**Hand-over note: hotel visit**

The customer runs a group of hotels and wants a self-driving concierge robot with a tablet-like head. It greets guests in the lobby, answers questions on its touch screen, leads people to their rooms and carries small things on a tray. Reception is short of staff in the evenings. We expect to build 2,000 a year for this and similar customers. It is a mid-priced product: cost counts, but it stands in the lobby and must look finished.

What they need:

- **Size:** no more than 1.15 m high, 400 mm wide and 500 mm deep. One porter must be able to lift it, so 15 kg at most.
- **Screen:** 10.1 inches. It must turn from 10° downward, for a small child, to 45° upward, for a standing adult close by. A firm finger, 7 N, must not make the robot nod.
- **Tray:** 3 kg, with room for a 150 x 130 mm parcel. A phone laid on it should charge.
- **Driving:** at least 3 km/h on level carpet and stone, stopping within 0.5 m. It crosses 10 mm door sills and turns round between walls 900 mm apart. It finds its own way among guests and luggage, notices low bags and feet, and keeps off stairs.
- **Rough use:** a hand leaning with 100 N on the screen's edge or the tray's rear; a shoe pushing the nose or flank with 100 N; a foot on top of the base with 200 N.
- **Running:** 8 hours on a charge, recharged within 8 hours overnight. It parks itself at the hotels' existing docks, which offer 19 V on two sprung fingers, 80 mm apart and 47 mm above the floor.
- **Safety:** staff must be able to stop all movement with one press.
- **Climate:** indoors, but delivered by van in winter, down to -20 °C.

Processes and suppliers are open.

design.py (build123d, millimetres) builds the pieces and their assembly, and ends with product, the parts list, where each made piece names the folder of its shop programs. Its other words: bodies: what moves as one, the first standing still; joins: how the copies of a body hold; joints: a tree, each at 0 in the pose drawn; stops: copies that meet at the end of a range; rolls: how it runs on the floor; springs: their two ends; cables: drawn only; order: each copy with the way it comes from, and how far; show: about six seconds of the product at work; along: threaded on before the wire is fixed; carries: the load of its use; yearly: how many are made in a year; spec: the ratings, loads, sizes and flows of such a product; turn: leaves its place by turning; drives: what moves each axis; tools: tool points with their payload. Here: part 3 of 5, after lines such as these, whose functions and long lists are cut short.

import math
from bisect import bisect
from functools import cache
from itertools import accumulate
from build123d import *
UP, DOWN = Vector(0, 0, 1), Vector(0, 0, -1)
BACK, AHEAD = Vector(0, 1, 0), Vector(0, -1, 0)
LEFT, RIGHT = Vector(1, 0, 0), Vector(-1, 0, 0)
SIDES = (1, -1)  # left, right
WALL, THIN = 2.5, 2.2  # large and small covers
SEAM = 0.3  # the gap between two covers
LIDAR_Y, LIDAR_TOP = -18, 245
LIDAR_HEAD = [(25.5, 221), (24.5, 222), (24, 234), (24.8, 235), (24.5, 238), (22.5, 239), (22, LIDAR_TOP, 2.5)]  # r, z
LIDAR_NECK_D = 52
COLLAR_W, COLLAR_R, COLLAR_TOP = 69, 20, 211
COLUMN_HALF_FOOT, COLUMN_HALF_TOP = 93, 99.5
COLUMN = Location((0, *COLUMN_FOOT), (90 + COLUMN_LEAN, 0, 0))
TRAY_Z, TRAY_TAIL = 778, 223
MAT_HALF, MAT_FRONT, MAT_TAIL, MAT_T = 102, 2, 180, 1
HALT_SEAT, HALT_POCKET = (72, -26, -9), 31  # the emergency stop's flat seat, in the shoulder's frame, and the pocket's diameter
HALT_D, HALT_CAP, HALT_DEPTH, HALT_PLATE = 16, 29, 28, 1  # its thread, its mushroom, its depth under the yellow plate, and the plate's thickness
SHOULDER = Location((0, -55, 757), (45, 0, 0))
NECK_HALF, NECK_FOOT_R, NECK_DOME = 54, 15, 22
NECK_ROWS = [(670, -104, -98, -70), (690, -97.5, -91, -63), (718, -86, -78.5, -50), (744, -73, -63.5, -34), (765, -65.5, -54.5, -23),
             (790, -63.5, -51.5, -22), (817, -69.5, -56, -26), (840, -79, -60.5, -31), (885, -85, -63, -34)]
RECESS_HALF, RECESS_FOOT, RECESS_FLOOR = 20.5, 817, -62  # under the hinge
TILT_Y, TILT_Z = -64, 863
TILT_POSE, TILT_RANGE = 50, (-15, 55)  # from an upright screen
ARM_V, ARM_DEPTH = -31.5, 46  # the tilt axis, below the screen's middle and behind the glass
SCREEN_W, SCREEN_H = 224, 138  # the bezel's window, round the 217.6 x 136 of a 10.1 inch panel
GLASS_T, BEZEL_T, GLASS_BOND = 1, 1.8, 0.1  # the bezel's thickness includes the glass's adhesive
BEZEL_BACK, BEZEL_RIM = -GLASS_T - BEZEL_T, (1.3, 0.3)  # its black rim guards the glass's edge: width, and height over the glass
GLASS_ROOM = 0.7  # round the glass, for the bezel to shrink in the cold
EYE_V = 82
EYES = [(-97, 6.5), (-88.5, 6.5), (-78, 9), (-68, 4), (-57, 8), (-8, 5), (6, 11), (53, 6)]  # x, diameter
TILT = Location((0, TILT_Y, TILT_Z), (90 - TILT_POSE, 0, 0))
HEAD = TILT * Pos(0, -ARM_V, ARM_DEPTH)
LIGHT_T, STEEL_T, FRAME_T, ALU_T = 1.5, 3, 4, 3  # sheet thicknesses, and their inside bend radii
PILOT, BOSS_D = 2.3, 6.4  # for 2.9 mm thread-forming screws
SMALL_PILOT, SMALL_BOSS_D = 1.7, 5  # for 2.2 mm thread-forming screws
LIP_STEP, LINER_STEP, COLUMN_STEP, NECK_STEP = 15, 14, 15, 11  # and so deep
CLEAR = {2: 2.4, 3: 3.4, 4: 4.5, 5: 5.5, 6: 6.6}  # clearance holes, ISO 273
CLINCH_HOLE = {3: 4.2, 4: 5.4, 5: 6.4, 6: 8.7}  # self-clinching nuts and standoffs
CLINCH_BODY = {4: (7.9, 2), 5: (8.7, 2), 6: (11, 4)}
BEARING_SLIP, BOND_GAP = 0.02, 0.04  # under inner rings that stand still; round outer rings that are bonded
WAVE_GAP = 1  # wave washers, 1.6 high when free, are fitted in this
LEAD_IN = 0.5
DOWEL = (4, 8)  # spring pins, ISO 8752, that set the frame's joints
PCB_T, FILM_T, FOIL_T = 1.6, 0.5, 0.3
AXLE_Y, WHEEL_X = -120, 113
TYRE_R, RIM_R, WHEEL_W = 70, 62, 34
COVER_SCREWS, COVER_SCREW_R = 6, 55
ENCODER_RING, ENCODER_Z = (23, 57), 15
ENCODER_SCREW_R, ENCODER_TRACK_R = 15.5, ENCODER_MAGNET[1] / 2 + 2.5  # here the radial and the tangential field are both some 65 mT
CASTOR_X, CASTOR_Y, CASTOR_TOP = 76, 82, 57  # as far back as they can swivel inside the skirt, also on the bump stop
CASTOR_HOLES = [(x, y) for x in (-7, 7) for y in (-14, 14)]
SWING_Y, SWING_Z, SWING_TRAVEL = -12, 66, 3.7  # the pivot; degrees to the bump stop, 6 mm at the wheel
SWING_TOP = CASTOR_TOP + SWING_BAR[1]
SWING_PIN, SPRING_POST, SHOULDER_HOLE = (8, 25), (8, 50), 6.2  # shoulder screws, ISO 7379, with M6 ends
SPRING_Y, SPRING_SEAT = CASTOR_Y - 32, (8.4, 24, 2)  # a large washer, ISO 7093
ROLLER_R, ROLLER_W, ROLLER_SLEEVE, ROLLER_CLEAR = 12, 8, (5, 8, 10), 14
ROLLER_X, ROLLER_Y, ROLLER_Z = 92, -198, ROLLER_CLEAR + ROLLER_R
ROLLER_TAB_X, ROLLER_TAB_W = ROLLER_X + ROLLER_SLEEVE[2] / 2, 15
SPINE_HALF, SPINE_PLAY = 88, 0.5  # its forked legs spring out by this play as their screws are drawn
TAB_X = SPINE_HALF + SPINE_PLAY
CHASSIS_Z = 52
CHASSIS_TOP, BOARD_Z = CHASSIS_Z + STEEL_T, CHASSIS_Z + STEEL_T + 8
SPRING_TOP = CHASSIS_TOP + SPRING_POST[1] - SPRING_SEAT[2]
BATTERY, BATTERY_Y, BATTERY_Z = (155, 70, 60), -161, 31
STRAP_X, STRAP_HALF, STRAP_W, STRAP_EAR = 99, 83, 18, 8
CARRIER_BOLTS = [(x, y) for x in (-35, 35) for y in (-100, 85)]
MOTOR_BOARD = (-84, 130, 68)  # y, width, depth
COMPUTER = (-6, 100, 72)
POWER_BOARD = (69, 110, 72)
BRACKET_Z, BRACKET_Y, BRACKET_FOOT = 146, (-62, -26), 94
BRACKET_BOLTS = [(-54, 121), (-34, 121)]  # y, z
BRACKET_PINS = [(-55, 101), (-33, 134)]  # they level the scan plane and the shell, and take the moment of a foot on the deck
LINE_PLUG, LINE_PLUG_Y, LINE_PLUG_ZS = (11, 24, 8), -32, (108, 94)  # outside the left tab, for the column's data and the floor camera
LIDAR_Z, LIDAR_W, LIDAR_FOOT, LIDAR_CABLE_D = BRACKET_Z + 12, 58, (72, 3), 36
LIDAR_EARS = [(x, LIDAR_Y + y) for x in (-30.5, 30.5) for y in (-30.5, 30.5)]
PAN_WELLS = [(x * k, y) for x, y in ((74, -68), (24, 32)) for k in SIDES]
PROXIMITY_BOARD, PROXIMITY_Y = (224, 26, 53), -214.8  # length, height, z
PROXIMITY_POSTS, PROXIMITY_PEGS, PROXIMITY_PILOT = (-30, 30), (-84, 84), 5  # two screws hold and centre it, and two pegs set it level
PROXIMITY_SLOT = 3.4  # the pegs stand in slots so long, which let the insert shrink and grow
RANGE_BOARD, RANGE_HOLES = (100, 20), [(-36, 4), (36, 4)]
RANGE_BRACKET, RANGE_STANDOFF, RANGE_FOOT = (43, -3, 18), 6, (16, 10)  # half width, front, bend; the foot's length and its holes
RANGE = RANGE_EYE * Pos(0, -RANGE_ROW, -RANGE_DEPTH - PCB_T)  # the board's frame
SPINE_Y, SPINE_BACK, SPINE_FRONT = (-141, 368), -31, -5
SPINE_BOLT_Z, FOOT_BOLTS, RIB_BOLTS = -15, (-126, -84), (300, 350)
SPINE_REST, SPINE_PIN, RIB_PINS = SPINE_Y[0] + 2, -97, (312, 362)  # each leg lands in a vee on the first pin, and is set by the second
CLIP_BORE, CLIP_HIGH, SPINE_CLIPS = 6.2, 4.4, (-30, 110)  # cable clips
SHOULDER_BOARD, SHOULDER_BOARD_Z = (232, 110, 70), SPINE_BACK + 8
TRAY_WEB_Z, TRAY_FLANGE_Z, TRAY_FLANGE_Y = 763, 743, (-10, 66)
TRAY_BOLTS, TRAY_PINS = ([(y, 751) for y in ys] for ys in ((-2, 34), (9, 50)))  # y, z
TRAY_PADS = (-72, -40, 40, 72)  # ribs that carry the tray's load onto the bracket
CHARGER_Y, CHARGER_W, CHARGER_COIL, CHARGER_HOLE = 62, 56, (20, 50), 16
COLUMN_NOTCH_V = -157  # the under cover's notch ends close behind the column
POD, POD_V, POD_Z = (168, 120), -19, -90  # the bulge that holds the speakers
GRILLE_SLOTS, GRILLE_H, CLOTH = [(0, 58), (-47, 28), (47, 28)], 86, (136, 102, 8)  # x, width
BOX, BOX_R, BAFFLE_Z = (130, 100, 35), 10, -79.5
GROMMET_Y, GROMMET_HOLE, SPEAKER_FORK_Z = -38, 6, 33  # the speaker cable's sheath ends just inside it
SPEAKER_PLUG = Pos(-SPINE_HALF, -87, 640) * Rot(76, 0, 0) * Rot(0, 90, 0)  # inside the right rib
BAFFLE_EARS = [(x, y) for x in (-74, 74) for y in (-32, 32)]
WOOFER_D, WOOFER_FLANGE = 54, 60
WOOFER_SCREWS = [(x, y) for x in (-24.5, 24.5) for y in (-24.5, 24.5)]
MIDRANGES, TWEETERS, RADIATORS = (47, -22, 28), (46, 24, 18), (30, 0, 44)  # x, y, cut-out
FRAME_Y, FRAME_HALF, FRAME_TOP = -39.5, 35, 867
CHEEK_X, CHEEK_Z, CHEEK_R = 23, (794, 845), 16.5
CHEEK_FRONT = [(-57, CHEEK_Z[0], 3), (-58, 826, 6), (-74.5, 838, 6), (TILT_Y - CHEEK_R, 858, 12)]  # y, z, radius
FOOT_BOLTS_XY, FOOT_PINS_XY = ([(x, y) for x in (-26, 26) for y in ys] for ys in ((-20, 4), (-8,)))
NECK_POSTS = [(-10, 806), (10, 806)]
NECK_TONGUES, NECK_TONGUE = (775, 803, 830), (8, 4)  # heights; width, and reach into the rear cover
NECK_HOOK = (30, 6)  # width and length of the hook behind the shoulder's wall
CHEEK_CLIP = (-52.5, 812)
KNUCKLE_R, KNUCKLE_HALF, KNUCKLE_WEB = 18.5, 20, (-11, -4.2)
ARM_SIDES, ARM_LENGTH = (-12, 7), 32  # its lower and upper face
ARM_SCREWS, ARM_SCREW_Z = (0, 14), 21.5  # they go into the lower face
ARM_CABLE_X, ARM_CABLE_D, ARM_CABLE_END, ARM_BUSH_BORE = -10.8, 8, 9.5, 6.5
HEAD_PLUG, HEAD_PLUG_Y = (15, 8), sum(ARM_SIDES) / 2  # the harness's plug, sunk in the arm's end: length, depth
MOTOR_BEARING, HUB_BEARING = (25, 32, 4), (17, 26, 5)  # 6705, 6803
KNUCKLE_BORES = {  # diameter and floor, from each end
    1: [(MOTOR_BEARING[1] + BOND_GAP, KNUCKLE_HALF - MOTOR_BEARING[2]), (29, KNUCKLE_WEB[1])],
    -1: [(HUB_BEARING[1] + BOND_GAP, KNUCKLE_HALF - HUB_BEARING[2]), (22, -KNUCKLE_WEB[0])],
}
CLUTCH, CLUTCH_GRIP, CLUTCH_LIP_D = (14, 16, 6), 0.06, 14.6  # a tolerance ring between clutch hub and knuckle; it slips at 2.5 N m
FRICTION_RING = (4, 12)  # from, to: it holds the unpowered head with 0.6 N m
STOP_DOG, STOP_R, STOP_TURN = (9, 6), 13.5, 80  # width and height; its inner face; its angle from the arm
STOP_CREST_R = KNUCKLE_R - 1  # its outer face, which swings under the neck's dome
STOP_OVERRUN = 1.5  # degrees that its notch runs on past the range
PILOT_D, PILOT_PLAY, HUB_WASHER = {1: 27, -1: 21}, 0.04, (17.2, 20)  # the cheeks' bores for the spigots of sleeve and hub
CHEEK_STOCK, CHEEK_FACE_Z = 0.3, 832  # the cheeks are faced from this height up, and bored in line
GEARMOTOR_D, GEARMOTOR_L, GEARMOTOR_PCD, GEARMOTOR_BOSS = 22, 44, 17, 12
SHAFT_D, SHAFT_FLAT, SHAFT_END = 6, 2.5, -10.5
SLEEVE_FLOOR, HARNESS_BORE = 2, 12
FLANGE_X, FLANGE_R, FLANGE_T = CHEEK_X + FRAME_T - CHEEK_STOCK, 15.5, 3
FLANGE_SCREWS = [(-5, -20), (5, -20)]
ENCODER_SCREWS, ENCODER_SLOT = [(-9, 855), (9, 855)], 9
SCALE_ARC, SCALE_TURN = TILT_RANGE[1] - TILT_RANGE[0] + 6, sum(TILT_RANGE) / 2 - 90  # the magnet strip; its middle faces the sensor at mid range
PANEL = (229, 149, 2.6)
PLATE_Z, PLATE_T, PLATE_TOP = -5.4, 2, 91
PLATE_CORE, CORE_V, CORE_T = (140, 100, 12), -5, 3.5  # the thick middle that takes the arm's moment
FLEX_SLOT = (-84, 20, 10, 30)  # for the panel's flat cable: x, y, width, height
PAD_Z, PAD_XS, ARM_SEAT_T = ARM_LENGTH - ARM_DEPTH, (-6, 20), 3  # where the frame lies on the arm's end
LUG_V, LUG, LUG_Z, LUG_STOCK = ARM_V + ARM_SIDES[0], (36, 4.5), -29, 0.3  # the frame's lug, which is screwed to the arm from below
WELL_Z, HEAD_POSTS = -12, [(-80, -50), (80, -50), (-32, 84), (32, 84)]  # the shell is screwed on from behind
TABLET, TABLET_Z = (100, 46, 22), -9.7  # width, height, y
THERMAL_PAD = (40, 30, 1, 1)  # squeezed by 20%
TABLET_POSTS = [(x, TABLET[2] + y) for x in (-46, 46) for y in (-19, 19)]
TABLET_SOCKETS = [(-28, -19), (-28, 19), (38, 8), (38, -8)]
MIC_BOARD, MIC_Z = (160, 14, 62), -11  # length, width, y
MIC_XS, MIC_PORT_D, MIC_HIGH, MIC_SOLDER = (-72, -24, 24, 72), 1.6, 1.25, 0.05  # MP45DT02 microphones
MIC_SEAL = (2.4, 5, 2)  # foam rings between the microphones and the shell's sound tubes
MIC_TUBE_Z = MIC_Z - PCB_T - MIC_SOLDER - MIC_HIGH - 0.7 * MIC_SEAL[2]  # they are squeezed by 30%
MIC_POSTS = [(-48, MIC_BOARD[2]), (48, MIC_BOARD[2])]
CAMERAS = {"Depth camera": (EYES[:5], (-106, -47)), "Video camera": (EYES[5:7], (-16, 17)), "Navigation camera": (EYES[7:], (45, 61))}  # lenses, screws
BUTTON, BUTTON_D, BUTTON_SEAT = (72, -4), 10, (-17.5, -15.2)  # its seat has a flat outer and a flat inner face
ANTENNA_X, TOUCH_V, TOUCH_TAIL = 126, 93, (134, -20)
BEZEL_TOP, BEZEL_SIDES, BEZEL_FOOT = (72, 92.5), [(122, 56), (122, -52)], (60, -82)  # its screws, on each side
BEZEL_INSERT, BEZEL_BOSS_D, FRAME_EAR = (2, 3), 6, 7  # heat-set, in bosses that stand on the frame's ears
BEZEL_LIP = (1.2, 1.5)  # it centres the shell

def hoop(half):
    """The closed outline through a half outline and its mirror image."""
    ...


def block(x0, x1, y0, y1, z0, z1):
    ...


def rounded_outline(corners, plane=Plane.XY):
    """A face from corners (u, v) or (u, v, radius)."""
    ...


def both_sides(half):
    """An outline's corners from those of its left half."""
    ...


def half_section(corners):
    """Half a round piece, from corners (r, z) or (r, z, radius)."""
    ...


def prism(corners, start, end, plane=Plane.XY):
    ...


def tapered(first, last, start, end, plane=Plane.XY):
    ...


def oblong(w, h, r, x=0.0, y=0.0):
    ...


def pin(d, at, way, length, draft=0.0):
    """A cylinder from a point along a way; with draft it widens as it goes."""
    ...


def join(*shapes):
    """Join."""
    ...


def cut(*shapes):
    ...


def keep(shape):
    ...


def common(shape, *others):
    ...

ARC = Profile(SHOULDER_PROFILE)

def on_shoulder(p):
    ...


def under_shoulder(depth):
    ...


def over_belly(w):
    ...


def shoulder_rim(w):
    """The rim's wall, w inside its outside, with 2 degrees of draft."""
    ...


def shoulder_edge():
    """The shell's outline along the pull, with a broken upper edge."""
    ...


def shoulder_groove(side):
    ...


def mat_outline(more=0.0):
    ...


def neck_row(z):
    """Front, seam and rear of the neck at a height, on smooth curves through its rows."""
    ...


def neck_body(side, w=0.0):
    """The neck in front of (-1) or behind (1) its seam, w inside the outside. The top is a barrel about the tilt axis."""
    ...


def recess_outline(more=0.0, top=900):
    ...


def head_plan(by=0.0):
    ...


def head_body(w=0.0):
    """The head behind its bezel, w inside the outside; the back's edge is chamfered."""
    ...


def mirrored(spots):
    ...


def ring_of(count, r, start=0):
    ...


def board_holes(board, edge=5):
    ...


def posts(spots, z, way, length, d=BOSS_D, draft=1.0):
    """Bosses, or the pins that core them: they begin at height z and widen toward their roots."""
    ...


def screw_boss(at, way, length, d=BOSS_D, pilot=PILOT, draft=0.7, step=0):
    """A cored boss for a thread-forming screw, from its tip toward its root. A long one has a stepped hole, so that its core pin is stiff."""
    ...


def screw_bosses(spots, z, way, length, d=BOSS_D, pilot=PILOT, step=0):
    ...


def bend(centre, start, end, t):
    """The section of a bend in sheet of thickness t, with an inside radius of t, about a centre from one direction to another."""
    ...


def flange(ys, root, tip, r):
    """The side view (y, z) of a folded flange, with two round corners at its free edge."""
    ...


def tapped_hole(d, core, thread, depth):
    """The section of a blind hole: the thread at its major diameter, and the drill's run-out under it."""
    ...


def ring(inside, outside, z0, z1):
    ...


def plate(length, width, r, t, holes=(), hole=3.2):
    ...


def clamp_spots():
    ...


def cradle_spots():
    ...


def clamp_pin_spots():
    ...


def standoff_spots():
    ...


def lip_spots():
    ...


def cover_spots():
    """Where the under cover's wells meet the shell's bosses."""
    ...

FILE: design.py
def neck_opening():
    a, foot = NECK_HALF + SEAM, on_shoulder(Vector(0, -102, NECK_ROWS[0][0] - 0.6)).Y
    return rounded_outline(both_sides([(a, foot, NECK_FOOT_R - 1), (a, 0, 20), (a - 6, 31, 16)]))


def mat_recess():
    floor = TRAY_Z - MAT_T
    return SHOULDER.inverse() * tapered(mat_outline(SEAM), mat_outline(SEAM + 3), floor, floor + 3)

def make_shoulder_shell():
    top, foot = TRAY_Z - 1.5, TRAY_WEB_Z + ALU_T
    *front_lips, rear_lip = map(on_shoulder, lip_spots())
    bosses = [*(screw_boss(p, UP, 40) for p in [*cover_spots(), *front_lips]), screw_boss(rear_lip, UP, 40, step=LIP_STEP)]
    pads = [SHOULDER.inverse() * tapered(oblong(1.2, 84, 0, x, CHARGER_Y), oblong(1.6, 86, 0, x, CHARGER_Y - top + foot), foot, top) for x in TRAY_PADS]
    with BuildPart() as part:
        join(shoulder_edge())
        keep(under_shoulder(0))
        cut(under_shoulder(WALL).cut(*bosses, *pads, pin(HALT_POCKET + 4, Vector(HALT_SEAT) + DOWN * WALL, UP, 40, 1)))
        cut(pin(HALT_POCKET, HALT_SEAT, UP, 20, 1), pin(HALT_D + 0.2, Vector(HALT_SEAT) + DOWN * 5, UP, 10))  # the emergency stop's pocket
        cut(*(shoulder_groove(k) for k in SIDES))
        cut(mat_recess())
        extrude(Pos(0, 0, 30) * neck_opening(), amount=110, dir=DOWN, mode=Mode.SUBTRACT, clean=False)
    return part.part


def make_emergency_stop():
    r, cap = HALT_D / 2, HALT_CAP / 2
    with BuildPart() as part:
        revolve(half_section([(0, -HALT_DEPTH), (r, -HALT_DEPTH), (r, 0), (cap - 3, 0), (cap - 3, 2), (r + 1, 2), (r + 1, 9), (cap, 9, 1), (cap, 15, 3), (0, 18)]), axis=Axis.Z)
    return part.part


def make_stop_plate():
    return ring(HALT_D + 0.2, HALT_POCKET - 1, 0, HALT_PLATE)


def make_stop_nut():
    with BuildPart() as part:
        with BuildSketch():
            RegularPolygon(9.5, 6, major_radius=False)
        extrude(amount=2.5)
        Hole(HALT_D / 2)
    return part.part


def make_tray_mat():
    with BuildPart() as part:
        extrude(rounded_outline(mat_outline()), amount=MAT_T, dir=UP)
    return part.part


def pod(w):
    """The bulge that holds the speakers, w inside its outside."""
    a, b = (size - 2 * w for size in POD)
    return tapered(oblong(a, b, 14 - w, 0, POD_V), oblong(a + 18, b + 18, 23 - w, 0, POD_V), POD_Z + w, -38 + w)


def cover_wells(w):
    return [pin(11 - 2 * w, p + DOWN * w, DOWN, 90, 1) for p in cover_spots()]


def column_notch():
    return prism(oblong(2 * COLUMN_HALF_TOP + 1, 80, 2, 0, COLUMN_NOTCH_V - 40), -260, -60)


def make_under_cover():
    bosses = screw_bosses([(x, POD_V + y) for x, y in BAFFLE_EARS], BAFFLE_Z, DOWN, 9)
    with BuildPart() as part:
        join(common(shoulder_rim(0), over_belly(0)), pod(0))
        keep(under_shoulder(WALL + 0.1))
        cut(common(shoulder_rim(WALL), over_belly(WALL)).fuse(pod(WALL)).cut(*cover_wells(0), *bosses))
        cut(*cover_wells(2))
        cut(*(pin(CLEAR[3], p + UP, DOWN, 5) for p in cover_spots()), column_notch())
        with BuildSketch(Plane.XY.offset(POD_Z - 1)):
            for x, wide in GRILLE_SLOTS:
                with Locations((x, POD_V)):
                    RectangleRounded(wide, GRILLE_H, 6)
        extrude(amount=2 * WALL, mode=Mode.SUBTRACT, clean=False)
    return part.part


# ---------------------------------------------------------------- Speakers and phone charger

def make_grille_cloth():
    return plate(*CLOTH, FILM_T)


def make_baffle():
    lip = WALL + 0.2
    with BuildPart() as part:
        with BuildSketch():
            RectangleRounded(BOX[0], BOX[1], BOX_R)
            with Locations(*((x - math.copysign(5, x), y) for x, y in BAFFLE_EARS)):
                RectangleRounded(20, 12, 4)
        extrude(amount=WALL)
        with BuildSketch(Plane.XY.offset(WALL)):  # a lip that locates the box
            RectangleRounded(BOX[0] - 2 * lip, BOX[1] - 2 * lip, BOX_R - lip)
            offset(amount=-1.2, mode=Mode.SUBTRACT)
        extrude(amount=1.5)
        add(posts(WOOFER_SCREWS, 8, DOWN, 7))
        Hole(WOOFER_D / 2)
        with Locations(*WOOFER_SCREWS):
            Hole(PILOT / 2)
        with Locations(*BAFFLE_EARS):
            Hole(CLEAR[3] / 2)
        for x, y, d in mirrored([MIDRANGES, TWEETERS]):
            with Locations((x, y)):
                Hole(d / 2)
    return part.part


def box_body(w):
    a, b = (size - 2 * w for size in BOX[:2])
    box = tapered(oblong(a, b, BOX_R - w), oblong(a - 1.4, b - 1.4, BOX_R - 0.7 - w), WALL - bool(w), WALL + BOX[2] - w)
    return box.fillet(3.7 - w, box.edges().group_by(Axis.Z)[-1])


def make_speaker_box():
    with BuildPart() as part:
        add(box_body(0))
        cut(box_body(WALL))
        with Locations(*mirrored([RADIATORS[:2]])):
            Hole(RADIATORS[2] / 2)
        with Locations((0, GROMMET_Y)):
            Hole(GROMMET_HOLE / 2)
    return part.part


def make_grommet():
    bore, r = 1.5, GROMMET_HOLE / 2 + 0.15
    with BuildPart() as part:
        revolve(half_section([(bore, -WALL - 2), (r - 0.5, -WALL - 2), (r + 0.6, -WALL), (r, -WALL), (r, 0), (r + 1.5, 0), (r + 1.5, 1.5, 0.7), (bore, 1.5)]), axis=Axis.Z)
    return part.part


def speaker(cutout, depth, magnet):
    """A driver whose flange lies under z = 0, with its basket and magnet above."""
    r = cutout / 2 - 0.3
    with BuildPart() as part:
        with BuildSketch(Plane.XZ):
            Polygon((0, r * 0.1), (r * 0.3, r * 0.25), (r - 3, -1), (r - 1.5, -2), (r + 2.3, -2), (r + 2.3, 0), (r, 0), (r, 3),
                    (magnet / 2, depth * 0.55), (magnet / 2, depth), (0, depth), align=None)
        revolve(axis=Axis.Z)
    return part.part


def make_woofer():
    with BuildPart() as part:
        add(speaker(WOOFER_D, 27, 36))
        with BuildSketch():
            RectangleRounded(WOOFER_FLANGE, WOOFER_FLANGE, 6)
            Circle(WOOFER_D / 2, mode=Mode.SUBTRACT)
        extrude(amount=-2)
        with Locations(*WOOFER_SCREWS):
            Hole(CLEAR[3] / 2)
    return part.part


def make_midrange_driver():
    return speaker(MIDRANGES[2], 16, 18)


def make_tweeter():
    return speaker(TWEETERS[2], 9, 13)


def make_passive_radiator():
    r = RADIATORS[2] / 2
    with BuildPart() as part:
        revolve(half_section([(0, -3), (r - 0.3, -3), (r - 0.3, 0), (r + 3, 0), (r + 3, 1.5), (r - 1, 1.5), (r - 3, 3.5, 1.5), (r - 5, 1.5), (0, 1.5)]), axis=Axis.Z)
    return part.part


def make_phone_charger():
    high = TRAY_Z - WALL - SEAM - TRAY_WEB_Z - ALU_T
    with BuildPart() as part:
        with BuildSketch():
            RectangleRounded(CHARGER_W, CHARGER_W, 6)
        extrude(amount=high - 2)
        add(ring(*CHARGER_COIL, high - 2, high))
    return part.part


# ---------------------------------------------------------------- Neck

def recess_cup(w):
    """The hinge recess under the knuckle, w outside its face."""
    top = 842 if w else 902
    return tapered(recess_outline(w + 0.3, top), recess_outline(w - 0.2, top), 92, -RECESS_FLOOR - w, Plane.XZ)


def neck_tongue(side, z, root=False):
    """A tongue that reaches across the seam and lies inside the rear cover's wall, or the rib that it stands on."""
    (wide, reach), seam, wall = NECK_TONGUE, neck_row(z)[1], NECK_HALF - THIN
    size = lambda inner, outer, high: oblong(outer - inner, high, 0, side * (inner + outer) / 2, z)
    ends = size(wall - 2.3, wall + (4 if root else 0.6), wide + 0.5), size(wall - 1.8, wall + (4 if root else -0.5), wide)
    tongue = tapered(*ends, 3 * reach - seam, -reach - seam, Plane.XZ)
    return tongue if root else common(tongue, block(-NECK_HALF, NECK_HALF, seam - 1.5, seam + reach, z - wide, z + wide))


def neck_hook():
    """It stands on the inside of the neck's foot, and reaches down behind the shoulder's wall."""
    (wide, long), (foot, front, *_) = NECK_HOOK, NECK_ROWS[0]
    behind = lambda z: (ARC.at(0, ARC.s(z=z), WALL + 0.1).Y, ARC.at(0, ARC.s(z=z), WALL + 0.1).Z)
    (y0, z0), (y1, z1) = behind(foot - long), behind(foot)
    side_view = [(y0, z0), (y0 + 1.4, z0), (y1 + 1.8, foot), (y1 + 1.8, foot + 6), (front + 3.6, foot + 6), (front + 1.6, foot), (y1, foot), (y1, z1)]
    return prism(side_view, -wide / 2, wide / 2, Plane.YZ)


def make_neck_front():
    web, tongues = FRAME_Y - FRAME_T, [(k, z) for k in SIDES for z in NECK_TONGUES]
    with BuildPart() as part:
        join(neck_body(-1))
        cut(neck_body(-1, THIN).cut(recess_cup(1.6), *(neck_tongue(*at, root=True) for at in tongues)))
        join(*(screw_boss((x, web, z), AHEAD, web - neck_row(z)[0] - 1.6, step=NECK_STEP) for x, z in NECK_POSTS))
        with BuildSketch(Plane.XZ), Locations((0, NECK_ROWS[0][0])):  # the round corners of its foot
            RectangleRounded(2 * NECK_HALF + 0.2, 300, NECK_FOOT_R, align=(Align.CENTER, Align.MIN))
        extrude(amount=200, mode=Mode.INTERSECT, clean=False)
        join(neck_hook(), *(neck_tongue(*at) for at in tongues))
        cut(recess_cup(0))
        cut(prism(oblong(2 * RECESS_HALF - 0.2, 60, 0, 0, 872), 50, 70, Plane.XZ))  # the knuckle swings in this slot
    return part.part


def neck_wells(w):
    return [pin(10.6 - 2 * w, (x, FRAME_Y + w, z), BACK, 30, 1.5) for x, z in NECK_POSTS]


def make_neck_rear():
    with BuildPart() as part:
        join(neck_body(1))
        cut(neck_body(1, THIN).cut(*neck_wells(0)))
        cut(*neck_wells(2), *(pin(CLEAR[3], (x, FRAME_Y - 1, z), BACK, 5) for x, z in NECK_POSTS))
        cut(SHOULDER * under_shoulder(-SEAM), block(-60, 60, -90, 0, 700, 755))
    return part.part


# ---------------------------------------------------------------- Tilt unit

def stop_notch():
    """Where the knuckle's dog swings, in the harness-side cheek. Its ends lie just beyond the range."""
    half, r, far = STOP_DOG[0] / 2, STOP_R - 0.4, 2 * KNUCKLE_R
    first, last = 180 - STOP_TURN - TILT_RANGE[1] - STOP_OVERRUN, 180 - STOP_TURN - TILT_RANGE[0] + STOP_OVERRUN
    at = lambda turn, out, aside=0.0: Vector(TILT_Y, TILT_Z) + Vector(out, aside).rotate(Axis.Z, turn)
    root = math.sqrt(r * r - half * half)
    floor = Edge.make_three_point_arc(at(first, root, -half), at((first + last) / 2, r), at(last, root, half))
    return Face(Wire([floor, *Wire.make_polygon([floor @ 1, at(last, far, half), at(first, far, -half), floor @ 0], close=False).edges()]))


def make_tilt_frame(blank=False):
    t, r, (z0, z1), foot = FRAME_T, CHEEK_R, CHEEK_Z, TRAY_WEB_Z + ALU_T
    x, root, half, slot = CHEEK_X - t, FRAME_Y - 2 * t, FRAME_HALF, ENCODER_SLOT / 2
    cheek = [(root, z0), *CHEEK_FRONT, (TILT_Y - r, TILT_Z + r, r), (root, TILT_Z + r, r)]
    with BuildPart() as part:
        with BuildSketch(Plane.XZ.offset(-FRAME_Y)):  # web
            add(rounded_outline(both_sides([(half, foot + 2 * t), (half, z0 - 4, 2), (x, z0 - 4), (x, z1), (14, z1, 2), (14, FRAME_TOP, 3),
                                            (slot, FRAME_TOP, 1), (slot, TILT_Z - 3, 2)])))
            with Locations(*NECK_POSTS):
                Circle(CLEAR[3] / 2, mode=Mode.SUBTRACT)
            with Locations(*ENCODER_SCREWS):  # M2
                Circle(1, mode=Mode.SUBTRACT)
        extrude(amount=t)
        extrude(bend((-half, FRAME_Y + t, foot + 2 * t), AHEAD, DOWN, t), amount=2 * half, dir=LEFT)
        with BuildSketch(Plane.XY.offset(foot)):  # foot
            add(flange((-half, half), FRAME_Y + t, 12, 4))
            with Locations(*FOOT_BOLTS_XY):
                Circle(CLEAR[4] / 2, mode=Mode.SUBTRACT)
            with Locations(*FOOT_PINS_XY):
                Circle(DOWEL[0] / 2, mode=Mode.SUBTRACT)
        extrude(amount=t)
        for k in SIDES:  # cheeks
            extrude(bend((k * x, root, z0), BACK, LEFT * k, t), amount=z1 - z0, dir=UP)
            with BuildSketch(Plane.YZ.offset(k * CHEEK_X)):
                add(rounded_outline(cheek))
                with Locations((TILT_Y, TILT_Z)):
                    Circle(PILOT_D[k] / 2 - 1.5 * CHEEK_STOCK * blank, mode=Mode.SUBTRACT)
                    with Locations(*FLANGE_SCREWS):  # M3
                        Circle(1.5, mode=Mode.SUBTRACT)
                if k < 0:
                    add(stop_notch(), mode=Mode.SUBTRACT)
            extrude(amount=k * t)
            if not blank:
                add(block(k * FLANGE_X, k * half, TILT_Y - r, FRAME_Y, CHEEK_FACE_Z, TILT_Z + r), mode=Mode.SUBTRACT)
    return part.part


def flange_outline():
    """The flange of the motor sleeve and of the harness hub: round, with a lobe for two screws."""
    x, y = FLANGE_SCREWS[1]
    return rounded_outline(both_sides([(x + 3.5, y - 4.2, 4), (FLANGE_R, -4, FLANGE_R), (FLANGE_R, FLANGE_R, FLANGE_R)]))


def make_motor_sleeve():
    """z runs along the tilt axis from the robot's middle."""
    seat, pilot, nose, z, back = (MOTOR_BEARING[0] - BEARING_SLIP) / 2, (PILOT_D[1] - PILOT_PLAY) / 2, -SLEEVE_FLOOR, KNUCKLE_HALF, FLANGE_X + FLANGE_T
    with BuildPart() as part:
        extrude(Pos(0, 0, FLANGE_X) * flange_outline(), amount=FLANGE_T, dir=UP)
        with BuildSketch(Plane.XZ):
            Polygon((0, nose), (seat - 0.1 - LEAD_IN, nose), (seat - 0.1, nose + LEAD_IN), (seat - 0.1, z - 6), (seat, z - 5), (seat, z),
                    (pilot, z), (pilot, FLANGE_X), (0, FLANGE_X), align=None)
        revolve(axis=Axis.Z)
        with Locations((0, 0, back)):
            CounterBoreHole(GEARMOTOR_BOSS / 2, GEARMOTOR_D / 2 + 0.1, back)
        with PolarLocations(GEARMOTOR_PCD / 2, 3, 90):
            Hole(1.1)
        with Locations(*FLANGE_SCREWS):
            Hole(CLEAR[3] / 2)
    return part.part


def make_harness_hub():
    seat, pilot, nose, z = (HUB_BEARING[0] - BEARING_SLIP) / 2, (PILOT_D[-1] - PILOT_PLAY) / 2, KNUCKLE_HALF - HUB_BEARING[2], KNUCKLE_HALF + WAVE_GAP
    with BuildPart() as part:
        extrude(Pos(0, 0, FLANGE_X) * flange_outline(), amount=FLANGE_T, dir=UP)
        with BuildSketch(Plane.XZ):
            Polygon((0, nose), (seat - LEAD_IN, nose), (seat, nose + LEAD_IN), (seat, z), (pilot, z), (pilot, FLANGE_X), (0, FLANGE_X), align=None)
        revolve(axis=Axis.Z)
        Hole(HARNESS_BORE / 2)
        with Locations(*FLANGE_SCREWS):
            Hole(CLEAR[3] / 2)
    return part.part


def make_harness_bush():
    r, z0, z1 = HARNESS_BORE / 2 + 0.1, KNUCKLE_HALF - HUB_BEARING[2] - 0.5, FLANGE_X + FLANGE_T
    with BuildPart() as part:
        revolve(half_section([(r - 1.2, z0), (r - 0.5, z0), (r, z0 + 1), (r, z1), (r + 1.5, z1), (r + 1.5, z1 + 1.5, 0.7), (r - 1.2, z1 + 1.5, 1)]), axis=Axis.Z)
    return part.part


def knuckle_section():
    with BuildSketch() as sketch:
        Circle(KNUCKLE_R)
        with Locations((ARM_SIDES[0], 0)):
            Rectangle(ARM_SIDES[1] - ARM_SIDES[0], ARM_LENGTH, align=(Align.MIN, Align.MIN))
        fillet(sketch.vertices().filter_by_position(Axis.Y, 1, KNUCKLE_R), 3)
        fillet(sketch.vertices().group_by(Axis.Y)[-1], 1)
    return Plane.YZ * sketch.face()


def make_knuckle():
    (wide, high), (plug_l, plug_depth) = STOP_DOG, HEAD_PLUG
    with BuildPart() as part:
        extrude(knuckle_section(), amount=KNUCKLE_HALF, both=True)
        with BuildSketch(Plane.YZ.offset(-KNUCKLE_HALF)):  # the dog that ends the range
            with PolarLocations(KNUCKLE_R, 1, 90 - STOP_TURN):
                Rectangle(KNUCKLE_R, wide)
            Circle(STOP_CREST_R, mode=Mode.INTERSECT)
            Circle(STOP_R, mode=Mode.SUBTRACT)
        extrude(amount=-high)
        for k, ((seat, seat_floor), (room, floor)) in KNUCKLE_BORES.items():
            with Locations(Plane((k * KNUCKLE_HALF, 0, 0), z_dir=LEFT * k)):
                Cone(seat / 2, seat / 2 + 0.4, 0.4, align=(Align.CENTER, Align.CENTER, Align.MAX), mode=Mode.SUBTRACT)  # lead-in
                Hole(seat / 2, KNUCKLE_HALF - seat_floor)
                Hole(room / 2, KNUCKLE_HALF - floor)
        with Locations(Plane.YZ.offset(KNUCKLE_WEB[1])):  # the clutch's seat
            CounterBoreHole(CLUTCH_LIP_D / 2, CLUTCH[1] / 2, CLUTCH[2], KNUCKLE_HALF / 2)
            Cone(CLUTCH[1] / 2, CLUTCH[1] / 2 + 0.4, 0.4, align=(Align.CENTER, Align.CENTER, Align.MAX), mode=Mode.SUBTRACT)
        for x in ARM_SCREWS:
            revolve(Pos(x, ARM_SIDES[0], ARM_SCREW_Z) * Rot(-90, 0, 0) * tapped_hole(4, 3.3, 9, 12), axis=Axis((x, 0, ARM_SCREW_Z), BACK), mode=Mode.SUBTRACT)
        with Locations((ARM_CABLE_X, HEAD_PLUG_Y, ARM_LENGTH)):  # the harness's way into the head
            Hole(ARM_CABLE_D / 2, ARM_LENGTH - ARM_CABLE_END)
        with BuildSketch(Plane.XY.offset(ARM_LENGTH)), Locations((ARM_CABLE_X, HEAD_PLUG_Y)):
            SlotOverall(plug_l, ARM_CABLE_D, rotation=90)
        extrude(amount=-plug_depth, mode=Mode.SUBTRACT)
    return part.part


def make_arm_bush():
    """It lines the harness's way up the arm."""
    return ring(ARM_BUSH_BORE, ARM_CABLE_D + 0.2, KNUCKLE_BORES[-1][1][0] / 2 - 0.5, ARM_LENGTH - HEAD_PLUG[1] - 1)


def make_tolerance_ring():
    """As it is before its waves are squeezed."""
    return ring(CLUTCH[0] - CLUTCH_GRIP, CLUTCH[1] + CLUTCH_GRIP, 0, CLUTCH[2])


def make_friction_ring():
    """It grips the knuckle's bore, and rubs on the motor's sleeve."""
    return ring(MOTOR_BEARING[0] - 0.2, KNUCKLE_BORES[1][1][0] + CLUTCH_GRIP, *FRICTION_RING)


def clutch_bore():
    """It takes the gearmotor's flatted shaft, with room for retaining compound."""
    with BuildSketch() as sketch:
        Circle((SHAFT_D + BOND_GAP) / 2)
        with Locations((-SHAFT_FLAT - BOND_GAP / 2, 0)):
            Rectangle(SHAFT_D, SHAFT_D, align=(Align.MAX, Align.CENTER), mode=Mode.SUBTRACT)
    return sketch.face()


def make_clutch_hub():
    with BuildPart() as part:
        Cylinder(CLUTCH[0] / 2, CLUTCH[2], align=(Align.CENTER, Align.CENTER, Align.MIN))
        chamfer(part.edges().filter_by(GeomType.CIRCLE).sort_by(Axis.Z)[0], LEAD_IN)
        extrude(clutch_bore(), amount=CLUTCH[2], dir=UP, mode=Mode.SUBTRACT)
    return part.part


def make_head_plug():
    """Its tongue floats by half a millimetre, and finds the socket as the head is put on."""
    length, depth = HEAD_PLUG
    with BuildPart() as part:
        with BuildSketch():
            SlotOverall(length - 0.1, ARM_CABLE_D - 0.1, rotation=90)
        extrude(amount=-depth)
        with BuildSketch():
            RectangleRounded(3, length - 4, 1)
        extrude(amount=4)
        chamfer(part.edges().group_by(Axis.Z)[-1], 0.7)
    return part.part


def make_head_socket():
    with BuildPart() as part:
        with BuildSketch():
            RectangleRounded(ARM_CABLE_D - 1, HEAD_PLUG[0], 1)
        extrude(amount=PLATE_Z - CORE_T - PAD_Z)
        with BuildSketch():
            RectangleRounded(3.1, HEAD_PLUG[0] - 3.9, 1)
        extrude(amount=4.2, mode=Mode.SUBTRACT)
    return part.part


def make_gearmotor():
    r, boss, bore, gearbox = GEARMOTOR_D / 2, GEARMOTOR_BOSS / 2 - 0.03, SHAFT_D / 2 + 0.05, 29
    with BuildPart() as part:
        revolve(half_section([(bore, -1.5), (boss, -1.5), (boss, 0), (r, 0), (r, gearbox), (r - 0.3, gearbox), (r - 0.3, GEARMOTOR_L, 1.5),
                         (0, GEARMOTOR_L), (0, 6), (bore, 6)]), axis=Axis.Z)
        with PolarLocations(GEARMOTOR_PCD / 2, 3, 90):  # M2
            Hole(1, 4.5)
    return part.part


def make_gearmotor_shaft():
    with BuildPart() as part:
        with BuildSketch(Plane.YZ.offset(SHAFT_END)):
            Circle((SHAFT_D - 0.01) / 2)
        extrude(amount=16.4)
        with Locations((SHAFT_END, -SHAFT_FLAT, 0)):
            Box(7.5, SHAFT_D, SHAFT_D, align=(Align.MIN, Align.MAX, Align.CENTER), mode=Mode.SUBTRACT)
    return part.part


def make_tilt_magnet():
    with BuildPart() as part:
        with BuildSketch(), Locations((0, KNUCKLE_R + 0.03)):
            Rectangle(8, 0.8, align=(Align.CENTER, Align.MIN))
        revolve(axis=Axis.X, revolution_arc=SCALE_ARC)
    return part.part


def make_tilt_encoder():
    with BuildPart() as part:
        with BuildSketch(Plane.XZ.offset(-FRAME_Y)):
            with Locations((0, TILT_Z - 4)):
                RectangleRounded(26, 15, 2)
            with Locations(*ENCODER_SCREWS):
                Circle(1.1, mode=Mode.SUBTRACT)
        extrude(amount=-1.2)
        with Locations((0, FRAME_Y - 2, TILT_Z)):  # sensor
            Box(4, 4, 4)
        with Locations((0, FRAME_Y + 2.1, TILT_Z - 8)):  # socket
            Box(8, 1.8, 5)
    return part.part


# ---------------------------------------------------------------- Head

def microphone_spots():
    return [(x, MIC_BOARD[2]) for x in MIC_XS]


def head_wells(w):
    return posts(HEAD_POSTS, WELL_Z - w, DOWN, 15, 10.2 - 2 * w, 1.5)


def make_head_shell():
    tubes = posts(microphone_spots(), MIC_TUBE_Z, DOWN, 8, MIC_SEAL[1])
    low, high = LUG_V - LUG[1] - 1.2, ARM_V + ARM_SIDES[1] + 0.5
    with BuildPart() as part:
        join(head_body())
        cut(head_body(THIN).cut(*head_wells(0), *tubes, pin(16.5, (*BUTTON, BUTTON_SEAT[1]), DOWN, 5, 20)))
        cut(pin(BUTTON_D + 3.4, (*BUTTON, BUTTON_SEAT[0]), DOWN, 5, 3), *head_wells(2))
        with BuildSketch():  # openings for the knuckle's arm with the frame's lug, the button, the screws and the microphones
            with Locations((0, (low + high) / 2)):
                RectangleRounded(2 * KNUCKLE_HALF + 1, high - low, 0.8)
            with Locations(BUTTON):
                Circle((BUTTON_D + SEAM) / 2)
            with Locations(*HEAD_POSTS):
                Circle(CLEAR[3] / 2)
            with Locations(*microphone_spots()):
                Circle(MIC_PORT_D / 2)
        extrude(amount=-ARM_DEPTH, mode=Mode.SUBTRACT, clean=False)
    return part.part


def arm_seat(w, stock=0.0):
    """The hollow pad that lies on the arm's end, w inside its outside."""
    (x0, x1), v0, v1 = PAD_XS, LUG_V - PLATE_T, ARM_V + ARM_SIDES[1]
    floor, top = PAD_Z + w * ARM_SEAT_T / PLATE_T - stock, PLATE_Z - 1 + 2 * bool(w)
    size = lambda more: oblong(x1 - x0 + 2 * (more - w), v1 - v0 + 2 * (more - w), 3.5 + more - w, (x0 + x1) / 2, (v0 + v1) / 2)
    return tapered(size(-0.5), size(0), floor, top)


def frame_lug():
    """As cast, with draft and stock on both faces."""
    (wide, t), v = LUG, LUG_V - LUG[1] / 2
    return tapered(oblong(wide, t + 2 * LUG_STOCK, 1, 0, v), oblong(wide + 1, t + 2 * LUG_STOCK + 0.8, 1.4, 0, v), LUG_Z, PLATE_Z - PLATE_T)


def camera_spots():
    return [(x, EYE_V) for _, screws in CAMERAS.values() for x in screws]


def bezel_spots():
    return mirrored([BEZEL_TOP, *BEZEL_SIDES, BEZEL_FOOT])


def make_head_frame(cast=False):
    a, b, back = PANEL[0] / 2 + 0.5, PANEL[1] / 2 + 0.5, PLATE_Z - PLATE_T
    with BuildPart() as part:
        with BuildSketch(Plane.XY.offset(back)):
            add(rounded_outline(both_sides([(a + 2, -b - 2, 4), (a + 2, b + 2, 4), (a - 3, PLATE_TOP, 6)])))
            with Locations(*mirrored([(x - FRAME_EAR / 2, y) for x, y in BEZEL_SIDES])):  # ears for the bezel's screws
                SlotOverall(2 * FRAME_EAR, FRAME_EAR)
            with Locations(*mirrored([(BEZEL_TOP[0], BEZEL_TOP[1] - FRAME_EAR / 2)])):
                SlotOverall(2 * FRAME_EAR, FRAME_EAR, rotation=90)
            with Locations((0, BEZEL_FOOT[1] + FRAME_EAR / 2)):
                RectangleRounded(2 * BEZEL_FOOT[0] + FRAME_EAR, 2 * FRAME_EAR, FRAME_EAR / 2)
            with Locations(FLEX_SLOT[:2]):
                RectangleRounded(*FLEX_SLOT[2:], 3, mode=Mode.SUBTRACT)
            for lenses, _ in CAMERAS.values():
                first, last = lenses[0][0] - lenses[0][1] / 2, lenses[-1][0] + lenses[-1][1] / 2
                with Locations(((first + last) / 2, EYE_V)):
                    RectangleRounded(last - first + 1, max(d for _, d in lenses) + 1, 2, mode=Mode.SUBTRACT)
        extrude(amount=PLATE_T)
        with BuildSketch(Plane.XY.offset(PLATE_Z)):  # a rim that locates the panel and carries the bezel
            add(rounded_outline(both_sides([(a + 2, -b - 2, 4), (a + 2, b - 6), (a, b - 6), (a, -b, 1)])))
        extrude(amount=BEZEL_BACK - PLATE_Z)
        with BuildSketch(Plane.XY.offset(back)), Locations((0, CORE_V)):
            RectangleRounded(*PLATE_CORE)
        extrude(amount=PLATE_T - CORE_T)
        add([arm_seat(0, LUG_STOCK), frame_lug()])
        for spots, z, d in ((TABLET_POSTS + camera_spots(), TABLET_Z, SMALL_BOSS_D), (MIC_POSTS, MIC_Z, SMALL_BOSS_D), (HEAD_POSTS, WELL_Z, BOSS_D)):
            add(posts(spots, z, UP, back - z + 0.5, d, 3))
        cut(arm_seat(PLATE_T))
        if not cast:  # the pad and both faces of the lug are milled; the posts are tapped M2 and M3
            cut(block(-LUG[0], LUG[0], LUG_V, 0, PAD_Z, LUG_Z), block(-LUG[0], LUG[0], LUG_V - LUG[1], LUG_V - 2 * LUG[1], PAD_Z, LUG_Z))
            with Locations(*(Plane.XZ.offset(-LUG_V) * Pos(x, ARM_SCREW_Z - ARM_DEPTH) for x in ARM_SCREWS)):
                Hole(CLEAR[4] / 2, 2 * LUG[1])
            with Locations(*HEAD_POSTS):
                Hole(1.5)
            with Locations(*TABLET_POSTS, *MIC_POSTS, *camera_spots()):
                Hole(1)
            with Locations(*bezel_spots()):
                Hole(CLEAR[2] / 2)
    return part.part


def make_bezel():
    """It lies on the shell's lip and is screwed to the frame; the glass is bonded into its recess."""
    (rim, proud), (lip, deep), (d, length) = BEZEL_RIM, BEZEL_LIP, BEZEL_INSERT
    with BuildPart() as part:
        extrude(Pos(0, 0, BEZEL_BACK) * Face(hoop(head_plan())), amount=proud - BEZEL_BACK, dir=UP)
        extrude(Pos(0, 0, proud) * Face(hoop(head_plan(rim))), amount=proud + GLASS_T + GLASS_BOND, dir=DOWN, mode=Mode.SUBTRACT)
        with BuildSketch(Plane.XY.offset(BEZEL_BACK)):  # the lip
            add(Face(hoop(head_plan(THIN + SEAM))))
            add(Face(hoop(head_plan(THIN + SEAM + lip))), mode=Mode.SUBTRACT)
            with Locations(*mirrored([BEZEL_TOP])):
                Rectangle(2 * BEZEL_BOSS_D, 3 * BEZEL_BOSS_D, mode=Mode.SUBTRACT)
        extrude(amount=deep, dir=DOWN)
        add(posts(bezel_spots(), PLATE_Z, UP, BEZEL_BACK - PLATE_Z, BEZEL_BOSS_D))
        cut(*posts(bezel_spots(), PLATE_Z, UP, length + 0.5, d + 1, 0))
        with BuildSketch():
            RectangleRounded(SCREEN_W, SCREEN_H, 0.8)
            for x, across in EYES:
                with Locations((x, EYE_V)):
                    Circle(across / 2)
            with Locations(TOUCH_TAIL):  # a slot for the glass's flexible tail
                SlotOverall(8, 1.4, rotation=90)
        extrude(amount=BEZEL_BACK, mode=Mode.SUBTRACT)
    return part.part


def make_touch_glass():
    with BuildPart() as part:
        extrude(Face(hoop(head_plan(BEZEL_RIM[0] + GLASS_ROOM))), amount=GLASS_T, dir=DOWN)
    return part.part


def make_display_panel():
    wide, high, t = PANEL
    with BuildPart() as part:
        with BuildSketch(Plane.XY.offset(PLATE_Z)):
            RectangleRounded(wide, high, 1)
        extrude(amount=t)
        with BuildSketch(Plane.XY.offset(PLATE_Z + t)):
            RectangleRounded(SCREEN_W - 2 * SEAM, SCREEN_H - 2 * SEAM, 0.8)
        extrude(amount=BEZEL_T - 0.1)
    return part.part


def camera(name):
    lenses, (left, right) = CAMERAS[name]
    with BuildPart() as part:
        for length, width, r, depth in ((right - left + 6, 13, 2, 1), (right - left - 7, 11, 1, 6)):  # board and body
            with BuildSketch(Plane.XY.offset(TABLET_Z)), Locations(((left + right) / 2, EYE_V)):
                RectangleRounded(length, width, r)
            extrude(amount=-depth)
        with BuildSketch(Plane.XY.offset(TABLET_Z)):
            for x, d in lenses:
                with Locations((x, EYE_V)):
                    Circle(d / 2 - SEAM)
        extrude(amount=-TABLET_Z - GLASS_T - 0.4)
        with Locations((left, EYE_V), (right, EYE_V)):
            Hole(CLEAR[2] / 2)
    return part.part


def make_interface_computer():
    (wide, high, y), back, hanging_down = TABLET, TABLET_Z - 1.2, (Align.CENTER, Align.CENTER, Align.MAX)
    with BuildPart() as part:
        with BuildSketch(Plane.XY.offset(back)), Locations((0, y)):
            RectangleRounded(wide, high, 2)
        extrude(amount=TABLET_Z - back)
        with Locations((6, y, back)):  # shield
            Box(48, 32, 2.6, align=hanging_down)
        with Locations((0, y, back)), Locations(*TABLET_SOCKETS):
            Box(10, 5, 3, align=hanging_down)
        with Locations(*TABLET_POSTS):
            Hole(CLEAR[2] / 2)
    return part.part


def make_thermal_pad():
    return plate(*THERMAL_PAD)


def make_microphone_seal():
    return ring(*MIC_SEAL[:2], 0, MIC_SEAL[2])


def make_antenna():
    return plate(8, 40, 1, FOIL_T)


def make_touch_strip():
    return plate(80, 4.5, 1, FOIL_T)


def make_power_button():
    r = BUTTON_D / 2
    with BuildPart() as part:
        revolve(half_section([(0, -2), (r - 1, -2, 0.4), (r - 1, -1.2), (r + 1.5, -1.2, 0.6), (r + 1.5, 0), (r, 0), (r, 8), (0, 8)]), axis=Axis.Z)
    return part.part


def make_button_nut():
    with BuildPart() as part:
        with BuildSketch():
            RegularPolygon(6.5, 6, major_radius=False)
        extrude(amount=2)
        Hole(BUTTON_D / 2)
    return part.part


# ---------------------------------------------------------------- Boards

def main_board(board):
    return plate(*board[1:], 3, PCB_T, board_holes((0, *board[1:])))


def make_motor_board():
    return main_board(MOTOR_BOARD)


def make_power_board():
    return main_board(POWER_BOARD)


def make_shoulder_board():
    return main_board(SHOULDER_BOARD)


def make_range_board():
    return plate(*RANGE_BOARD, 2, PCB_T, RANGE_HOLES)

def make_proximity_board():
    with BuildPart() as part:
        add(plate(*PROXIMITY_BOARD[:2], 2, PCB_T, [(x, 0) for x in PROXIMITY_POSTS], CLEAR[2]))
        with BuildSketch(), Locations(*((x, 0) for x in PROXIMITY_PEGS)):
            SlotOverall(PROXIMITY_SLOT, CLEAR[2])
        extrude(amount=PCB_T, mode=Mode.SUBTRACT)
    return part.part


def make_microphone_board():
    return plate(*MIC_BOARD[:2], 2, PCB_T, [(x, 0) for x, _ in MIC_POSTS], CLEAR[2])


def make_encoder_board():
    with BuildPart() as part:
        add(ring(*ENCODER_RING, 0, PCB_T))
        with Locations(*mirrored([(ENCODER_SCREW_R, 0)])):
            Hole(1.1)
    return part.part


# ---------------------------------------------------------------- Other bought units, and standard parts

def make_navigation_computer():
    upright = (Align.CENTER, Align.CENTER, Align.MIN)
    with BuildPart() as part:
        add(main_board(COMPUTER))
        with Locations((0, 0, PCB_T)):
            Box(50, 44, 6.4, align=upright)
            with GridLocations(6, 0, 9, 1):  # heat sink
                Box(1.6, 44, 22.4, align=upright)
            with GridLocations(86, 16, 2, 3):  # sockets
                Box(14, 14, 7.4, align=upright)
    return part.part


def make_cable_clip():
    with BuildPart() as part:
        with BuildSketch(Plane.XZ):
            Rectangle(9, 1.6, align=(Align.CENTER, Align.MIN))
            with Locations((0, CLIP_HIGH)):
                Circle(CLIP_BORE / 2 + 1)
                Circle(CLIP_BORE / 2, mode=Mode.SUBTRACT)
                Rectangle(1.5, CLIP_BORE, align=(Align.CENTER, Align.MIN), mode=Mode.SUBTRACT)
        extrude(amount=6, both=True)
    return part.part


def make_line_plug():
    """Plug and socket, mated, with the latch on top."""
    wide, long, high = LINE_PLUG
    with BuildPart() as part:
        with BuildSketch():
            RectangleRounded(wide, long, 0.5)
        extrude(amount=high)
        with Locations((0, 0, high)):
            Box(3.5, long / 2, 2, align=(Align.CENTER, Align.CENTER, Align.MIN))
    return part.part


def make_battery():
    with BuildPart() as part:
        Box(*BATTERY, align=(Align.CENTER, Align.CENTER, Align.MIN))
        fillet(part.edges(), 5)
    return part.part


def make_lidar():
    (side, t), top = LIDAR_FOOT, COLLAR_TOP - THIN - 0.8
    with BuildPart() as part:
        with BuildSketch(Plane.XY.offset(LIDAR_Z)), Locations((0, LIDAR_Y)):  # foot and motor case
            RectangleRounded(side, side, 6)
        extrude(amount=t)
        with Locations(*LIDAR_EARS):
            Hole(CLEAR[3] / 2, LIDAR_TOP)
        with BuildSketch(Plane.XY.offset(LIDAR_Z + t)), Locations((0, LIDAR_Y)):
            RectangleRounded(LIDAR_W, LIDAR_W, 18)
        extrude(amount=top - LIDAR_Z - t)
        revolve(Pos(0, LIDAR_Y, 0) * half_section([(0, top), (LIDAR_NECK_D / 2, top), *LIDAR_HEAD, (0, LIDAR_TOP)]), axis=Axis((0, LIDAR_Y, 0), UP))
    return part.part


HEADS = {  # diameter and height
    "ISO7380": {4: (7.6, 2.2), 5: (9.5, 2.75), 6: (10.5, 3.3)},
    "ISO7045": {2: (4, 1.6), 3: (5.6, 2.4)},
    "ISO4762": {5: (8.5, 5)},
    "TAPPING": {2.2: (4.2, 1.8), 2.9: (5.5, 2.4), 3.5: (6.6, 2.9)},
}


def screw(kind, d, length):
    across, high = HEADS[kind][d]
    tip = [(0.3, -length), (d / 2, 0.8 * d - length)] if kind == "TAPPING" else [(0.38 * d, -length), (d / 2, 0.12 * d - length)]
    crown = {"ISO4762": 0.4, "ISO7380": 0.85 * high}.get(kind, 0.55 * high)
    with BuildPart() as part:
        revolve(half_section([(0, -length), *tip, (d / 2, 0), (across / 2, 0), (across / 2, high, crown), (0, high)]), axis=Axis.Z)
        with BuildSketch(Plane.XY.offset(high)):
            RegularPolygon(0.36 * d, 6)
        extrude(amount=-high / 2, mode=Mode.SUBTRACT)
    return part.part


def shoulder_screw(d, length):
    """ISO 7379, of 8 mm: its end is M6, 11 long."""
    r, end = d / 2 - 0.015, -length - 11
    with BuildPart() as part:
        revolve(half_section([(0, end), (2.4, end), (3, end + 0.6), (3, -length), (r, -length), (r, 0), (6.5, 0), (6.5, 5.5, 0.5), (0, 5.5)]), axis=Axis.Z)
        with BuildSketch(Plane.XY.offset(5.5)):
            RegularPolygon(2, 6, major_radius=False)
        extrude(amount=-3.3, mode=Mode.SUBTRACT)
    return part.part


def lock_nut(d):
    """ISO 7040, of 6 mm."""
    with BuildPart() as part:
        with BuildSketch():
            RegularPolygon(5, 6, major_radius=False)
        extrude(amount=5.2)
        with Locations((0, 0, 5.2)):
            Cone(4.7, 4, 1.8, align=(Align.CENTER, Align.CENTER, Align.MIN))
        Hole(d / 2)
    return part.part


def spring_pin(d, length):
    """ISO 8752, as it sits in its hole."""
    with BuildPart() as part:
        with BuildSketch():
            Circle(d / 2)
            Circle(0.3 * d, mode=Mode.SUBTRACT)
            Rectangle(0.4, d, align=(Align.CENTER, Align.MIN), mode=Mode.SUBTRACT)
        extrude(amount=-length)
    return part.part


def clinch_nut(d):
    shank, (across, high) = CLINCH_HOLE[d] / 2, CLINCH_BODY[d]
    with BuildPart() as part:
        revolve(half_section([(d / 2, -0.9), (shank, -0.9), (shank, 0), (across / 2, 0), (across / 2, high), (d / 2, high)]), axis=Axis.Z)
    return part.part


@cache
def fastener(name):
    """A standard screw, nut, washer, pin or standoff, by its name."""
    kind, size = name.split()
    d, *length = map(float, size.lstrip("M").split("x"))
    if kind == "STANDOFF":
        return ring(d, CLINCH_HOLE[d], 0, *length)
    if kind == "INSERT":
        return ring(d, d + 1, -length[0], 0)
    if kind == "ISO7093":
        return ring(*SPRING_SEAT[:2], 0, SPRING_SEAT[2])
    others = {"CLINCH": clinch_nut, "ISO7379": shoulder_screw, "ISO7040": lock_nut, "ISO8752": spring_pin}
    return others[kind](d, *length) if kind in others else screw(kind, d, *length)


# ---------------------------------------------------------------- Where the pieces go

WHEELS = [Location(Plane((k * WHEEL_X, AXLE_Y, TYRE_R), x_dir=(0, -k, 0), z_dir=(k, 0, 0))) for k in SIDES]  # left, right; flat down
MOTOR_SIDE, HARNESS_SIDE = (Location(Plane((0, TILT_Y, TILT_Z), x_dir=(0, k, 0), z_dir=(k, 0, 0))) for k in SIDES)
CASTORS = [Pos(k * CASTOR_X, CASTOR_Y, 0) for k in SIDES]
SWING_ARMS, SPRING_POSTS = ([Pos(k * CASTOR_X, y, 0) for k in SIDES] for y in (0, SPRING_Y))
ROLLERS = [Pos(k * ROLLER_X, ROLLER_Y, ROLLER_Z) * Rot(0, 90, 0) for k in SIDES]
BAFFLE = SHOULDER * Pos(0, POD_V, BAFFLE_Z)
HALT = SHOULDER * Pos(*HALT_SEAT)
CLUTCH_SEAT = TILT * Location(Plane.YZ.offset(KNUCKLE_WEB[1] - CLUTCH[2]))
ARM_END = TILT * Pos(ARM_CABLE_X, HEAD_PLUG_Y, ARM_LENGTH)
FACE_DOWN, ALONG_X = Rot(0, 180, 0), Rot(0, 90, 0)
BOARDS = {
    "Power board": Pos(0, POWER_BOARD[0], BOARD_Z),
    "Motor board": Pos(0, MOTOR_BOARD[0], BOARD_Z),
    "Shoulder board": COLUMN * Pos(0, SHOULDER_BOARD[0], SHOULDER_BOARD_Z),
    "Encoder board": Pos(0, 0, ENCODER_Z) * FACE_DOWN,  # in its wheel
    "Range board": RANGE,
    "Proximity board": Pos(0, PROXIMITY_Y + PCB_T, PROXIMITY_BOARD[2]) * Rot(90, 0, 0),
    "Microphone board": HEAD * Pos(0, MIC_BOARD[2], MIC_Z) * FACE_DOWN,
}


def standing(spots, z, frame=Location()):
    """Places with z up: screws that point down, nuts and standoffs that stand up."""
    return [frame * Pos(x, y, z) for x, y in spots]


def hanging(spots, z, frame=Location()):
    return [place * FACE_DOWN for place in standing(spots, z, frame)]


def sideways(spots, x, facing=1, frame=Location()):
    """Places at (y, z) on both sides, with z outward (1) or inward (-1)."""
    return [frame * Pos(k * x, y, z) * Rot(0, 90 * k * facing, 0) for k in SIDES for y, z in spots]


def from_behind(spots, y):
    return [Pos(x, y, z) * Rot(-90, 0, 0) for x, z in spots]


SPINE_FEET, SPINE_HEADS = ([(y, SPINE_BOLT_Z) for y in ys] for ys in (FOOT_BOLTS, RIB_BOLTS))
STRAP_SPOTS = mirrored([(STRAP_X, BATTERY_Y)])
*FRONT_LIPS, REAR_LIP = (SHOULDER * Pos(on_shoulder(p) + DOWN * ALU_T) * FACE_DOWN for p in lip_spots())
CLIPS = [*sideways([(y, SPINE_BOLT_Z) for y in SPINE_CLIPS], SPINE_HALF - ALU_T, -1, COLUMN), *(p * Rot(0, 0, 90) for p in sideways([CHEEK_CLIP], CHEEK_X + FRAME_T))]
LINE_PLUGS = [*(Pos(TAB_X + STEEL_T, LINE_PLUG_Y, z) * ALONG_X for z in LINE_PLUG_ZS), SPEAKER_PLUG]
# Every screw with a metric thread has a threadlocking patch. The axle clamps' screws are drawn to 2 N m.
FASTENERS = {  # what each is, and its places
    "Cradle nut": ("CLINCH M4", standing(cradle_spots(), CHASSIS_TOP)),
    "Carrier nut": ("CLINCH M4", standing(CARRIER_BOLTS, CHASSIS_TOP + LIGHT_T)),
    "Strap nut": ("CLINCH M4", hanging(STRAP_SPOTS, CHASSIS_Z)),
    "Pan nut": ("CLINCH M4", standing(PAN_WELLS, CHASSIS_TOP)),
    "Bracket nut": ("CLINCH M4", sideways(BRACKET_BOLTS, TAB_X - STEEL_T, -1)),
    "Spine nut": ("CLINCH M6", sideways(SPINE_FEET, SPINE_HALF - ALU_T, -1, COLUMN)),
    "Rib nut": ("CLINCH M5", sideways(SPINE_HEADS, SPINE_HALF - ALU_T, -1, COLUMN)),
    "Tray nut": ("CLINCH M5", sideways(TRAY_BOLTS, SPINE_HALF - ALU_T, -1)),
    "Tilt foot nut": ("CLINCH M4", hanging(FOOT_BOLTS_XY, TRAY_WEB_Z)),
    "Roller nut": ("CLINCH M5", sideways([(ROLLER_Y, ROLLER_Z)], ROLLER_TAB_X + STEEL_T)),
    "Bezel insert": ("INSERT M2x3", hanging(bezel_spots(), PLATE_Z, HEAD)),
    "Swing nut": ("ISO7040 M6", sideways([(SWING_Y, SWING_Z)], TAB_X + STEEL_T)),
    "Post nut": ("ISO7040 M6", hanging(mirrored([(CASTOR_X, SPRING_Y)]), CHASSIS_Z)),
    "Spring seat": ("ISO7093 M8", standing(mirrored([(CASTOR_X, SPRING_Y)]), SPRING_TOP)),
    "Swing pin": ("ISO7379 8x25", sideways([(SWING_Y, SWING_Z)], TAB_X - SWING_PIN[1], -1)),
    "Spring post": ("ISO7379 8x50", standing(mirrored([(CASTOR_X, SPRING_Y)]), CHASSIS_TOP + SPRING_POST[1])),
    "Clamp pin": ("ISO8752 3x20", hanging(clamp_pin_spots(), CHASSIS_Z)),
    "Bracket pin": ("ISO8752 4x8", sideways(BRACKET_PINS, TAB_X + STEEL_T)),
    "Rest pin": ("ISO8752 4x8", sideways([(SPINE_REST, SPINE_BOLT_Z)], TAB_X + STEEL_T, 1, COLUMN)),
    "Spine pin": ("ISO8752 4x8", sideways([(SPINE_PIN, SPINE_BOLT_Z)], TAB_X + STEEL_T, 1, COLUMN)),
    "Rib pin": ("ISO8752 4x8", sideways([(y, SPINE_BOLT_Z) for y in RIB_PINS], SPINE_HALF + ALU_T + 1, 1, COLUMN)),
    "Tray pin": ("ISO8752 4x8", sideways(TRAY_PINS, SPINE_HALF + ALU_T + 1)),
    "Tilt foot pin": ("ISO8752 4x8", standing(FOOT_PINS_XY, TRAY_WEB_Z + DOWEL[1])),
    "Board standoff": ("STANDOFF M3x8", standing(standoff_spots(), CHASSIS_TOP)),
    "Range standoff": ("STANDOFF M3x6", standing(RANGE_HOLES, -RANGE_STANDOFF, RANGE)),
    "Lidar standoff": ("STANDOFF M3x12", standing(LIDAR_EARS, BRACKET_Z)),
    "Spine standoff": ("STANDOFF M3x8", standing(board_holes(SHOULDER_BOARD), SPINE_BACK, COLUMN)),
    "Hub screw": ("ISO7045 M3x8", [p for wheel in WHEELS for p in hanging(ring_of(COVER_SCREWS, COVER_SCREW_R), 0, wheel)]),
    "Encoder screw": ("ISO7045 M2x5", [p for wheel in WHEELS for p in hanging(mirrored([(ENCODER_SCREW_R, 0)]), ENCODER_Z - PCB_T, wheel)]),
    "Clamp screw": ("ISO4762 M5x25", hanging(clamp_spots(), CHASSIS_Z)),
    "Castor screw": ("ISO7380 M4x20", [p for castor in CASTORS for p in standing(CASTOR_HOLES, SWING_TOP, castor)]),
    "Roller screw": ("ISO7380 M5x16", sideways([(ROLLER_Y, ROLLER_Z)], ROLLER_TAB_X - ROLLER_SLEEVE[2], -1)),
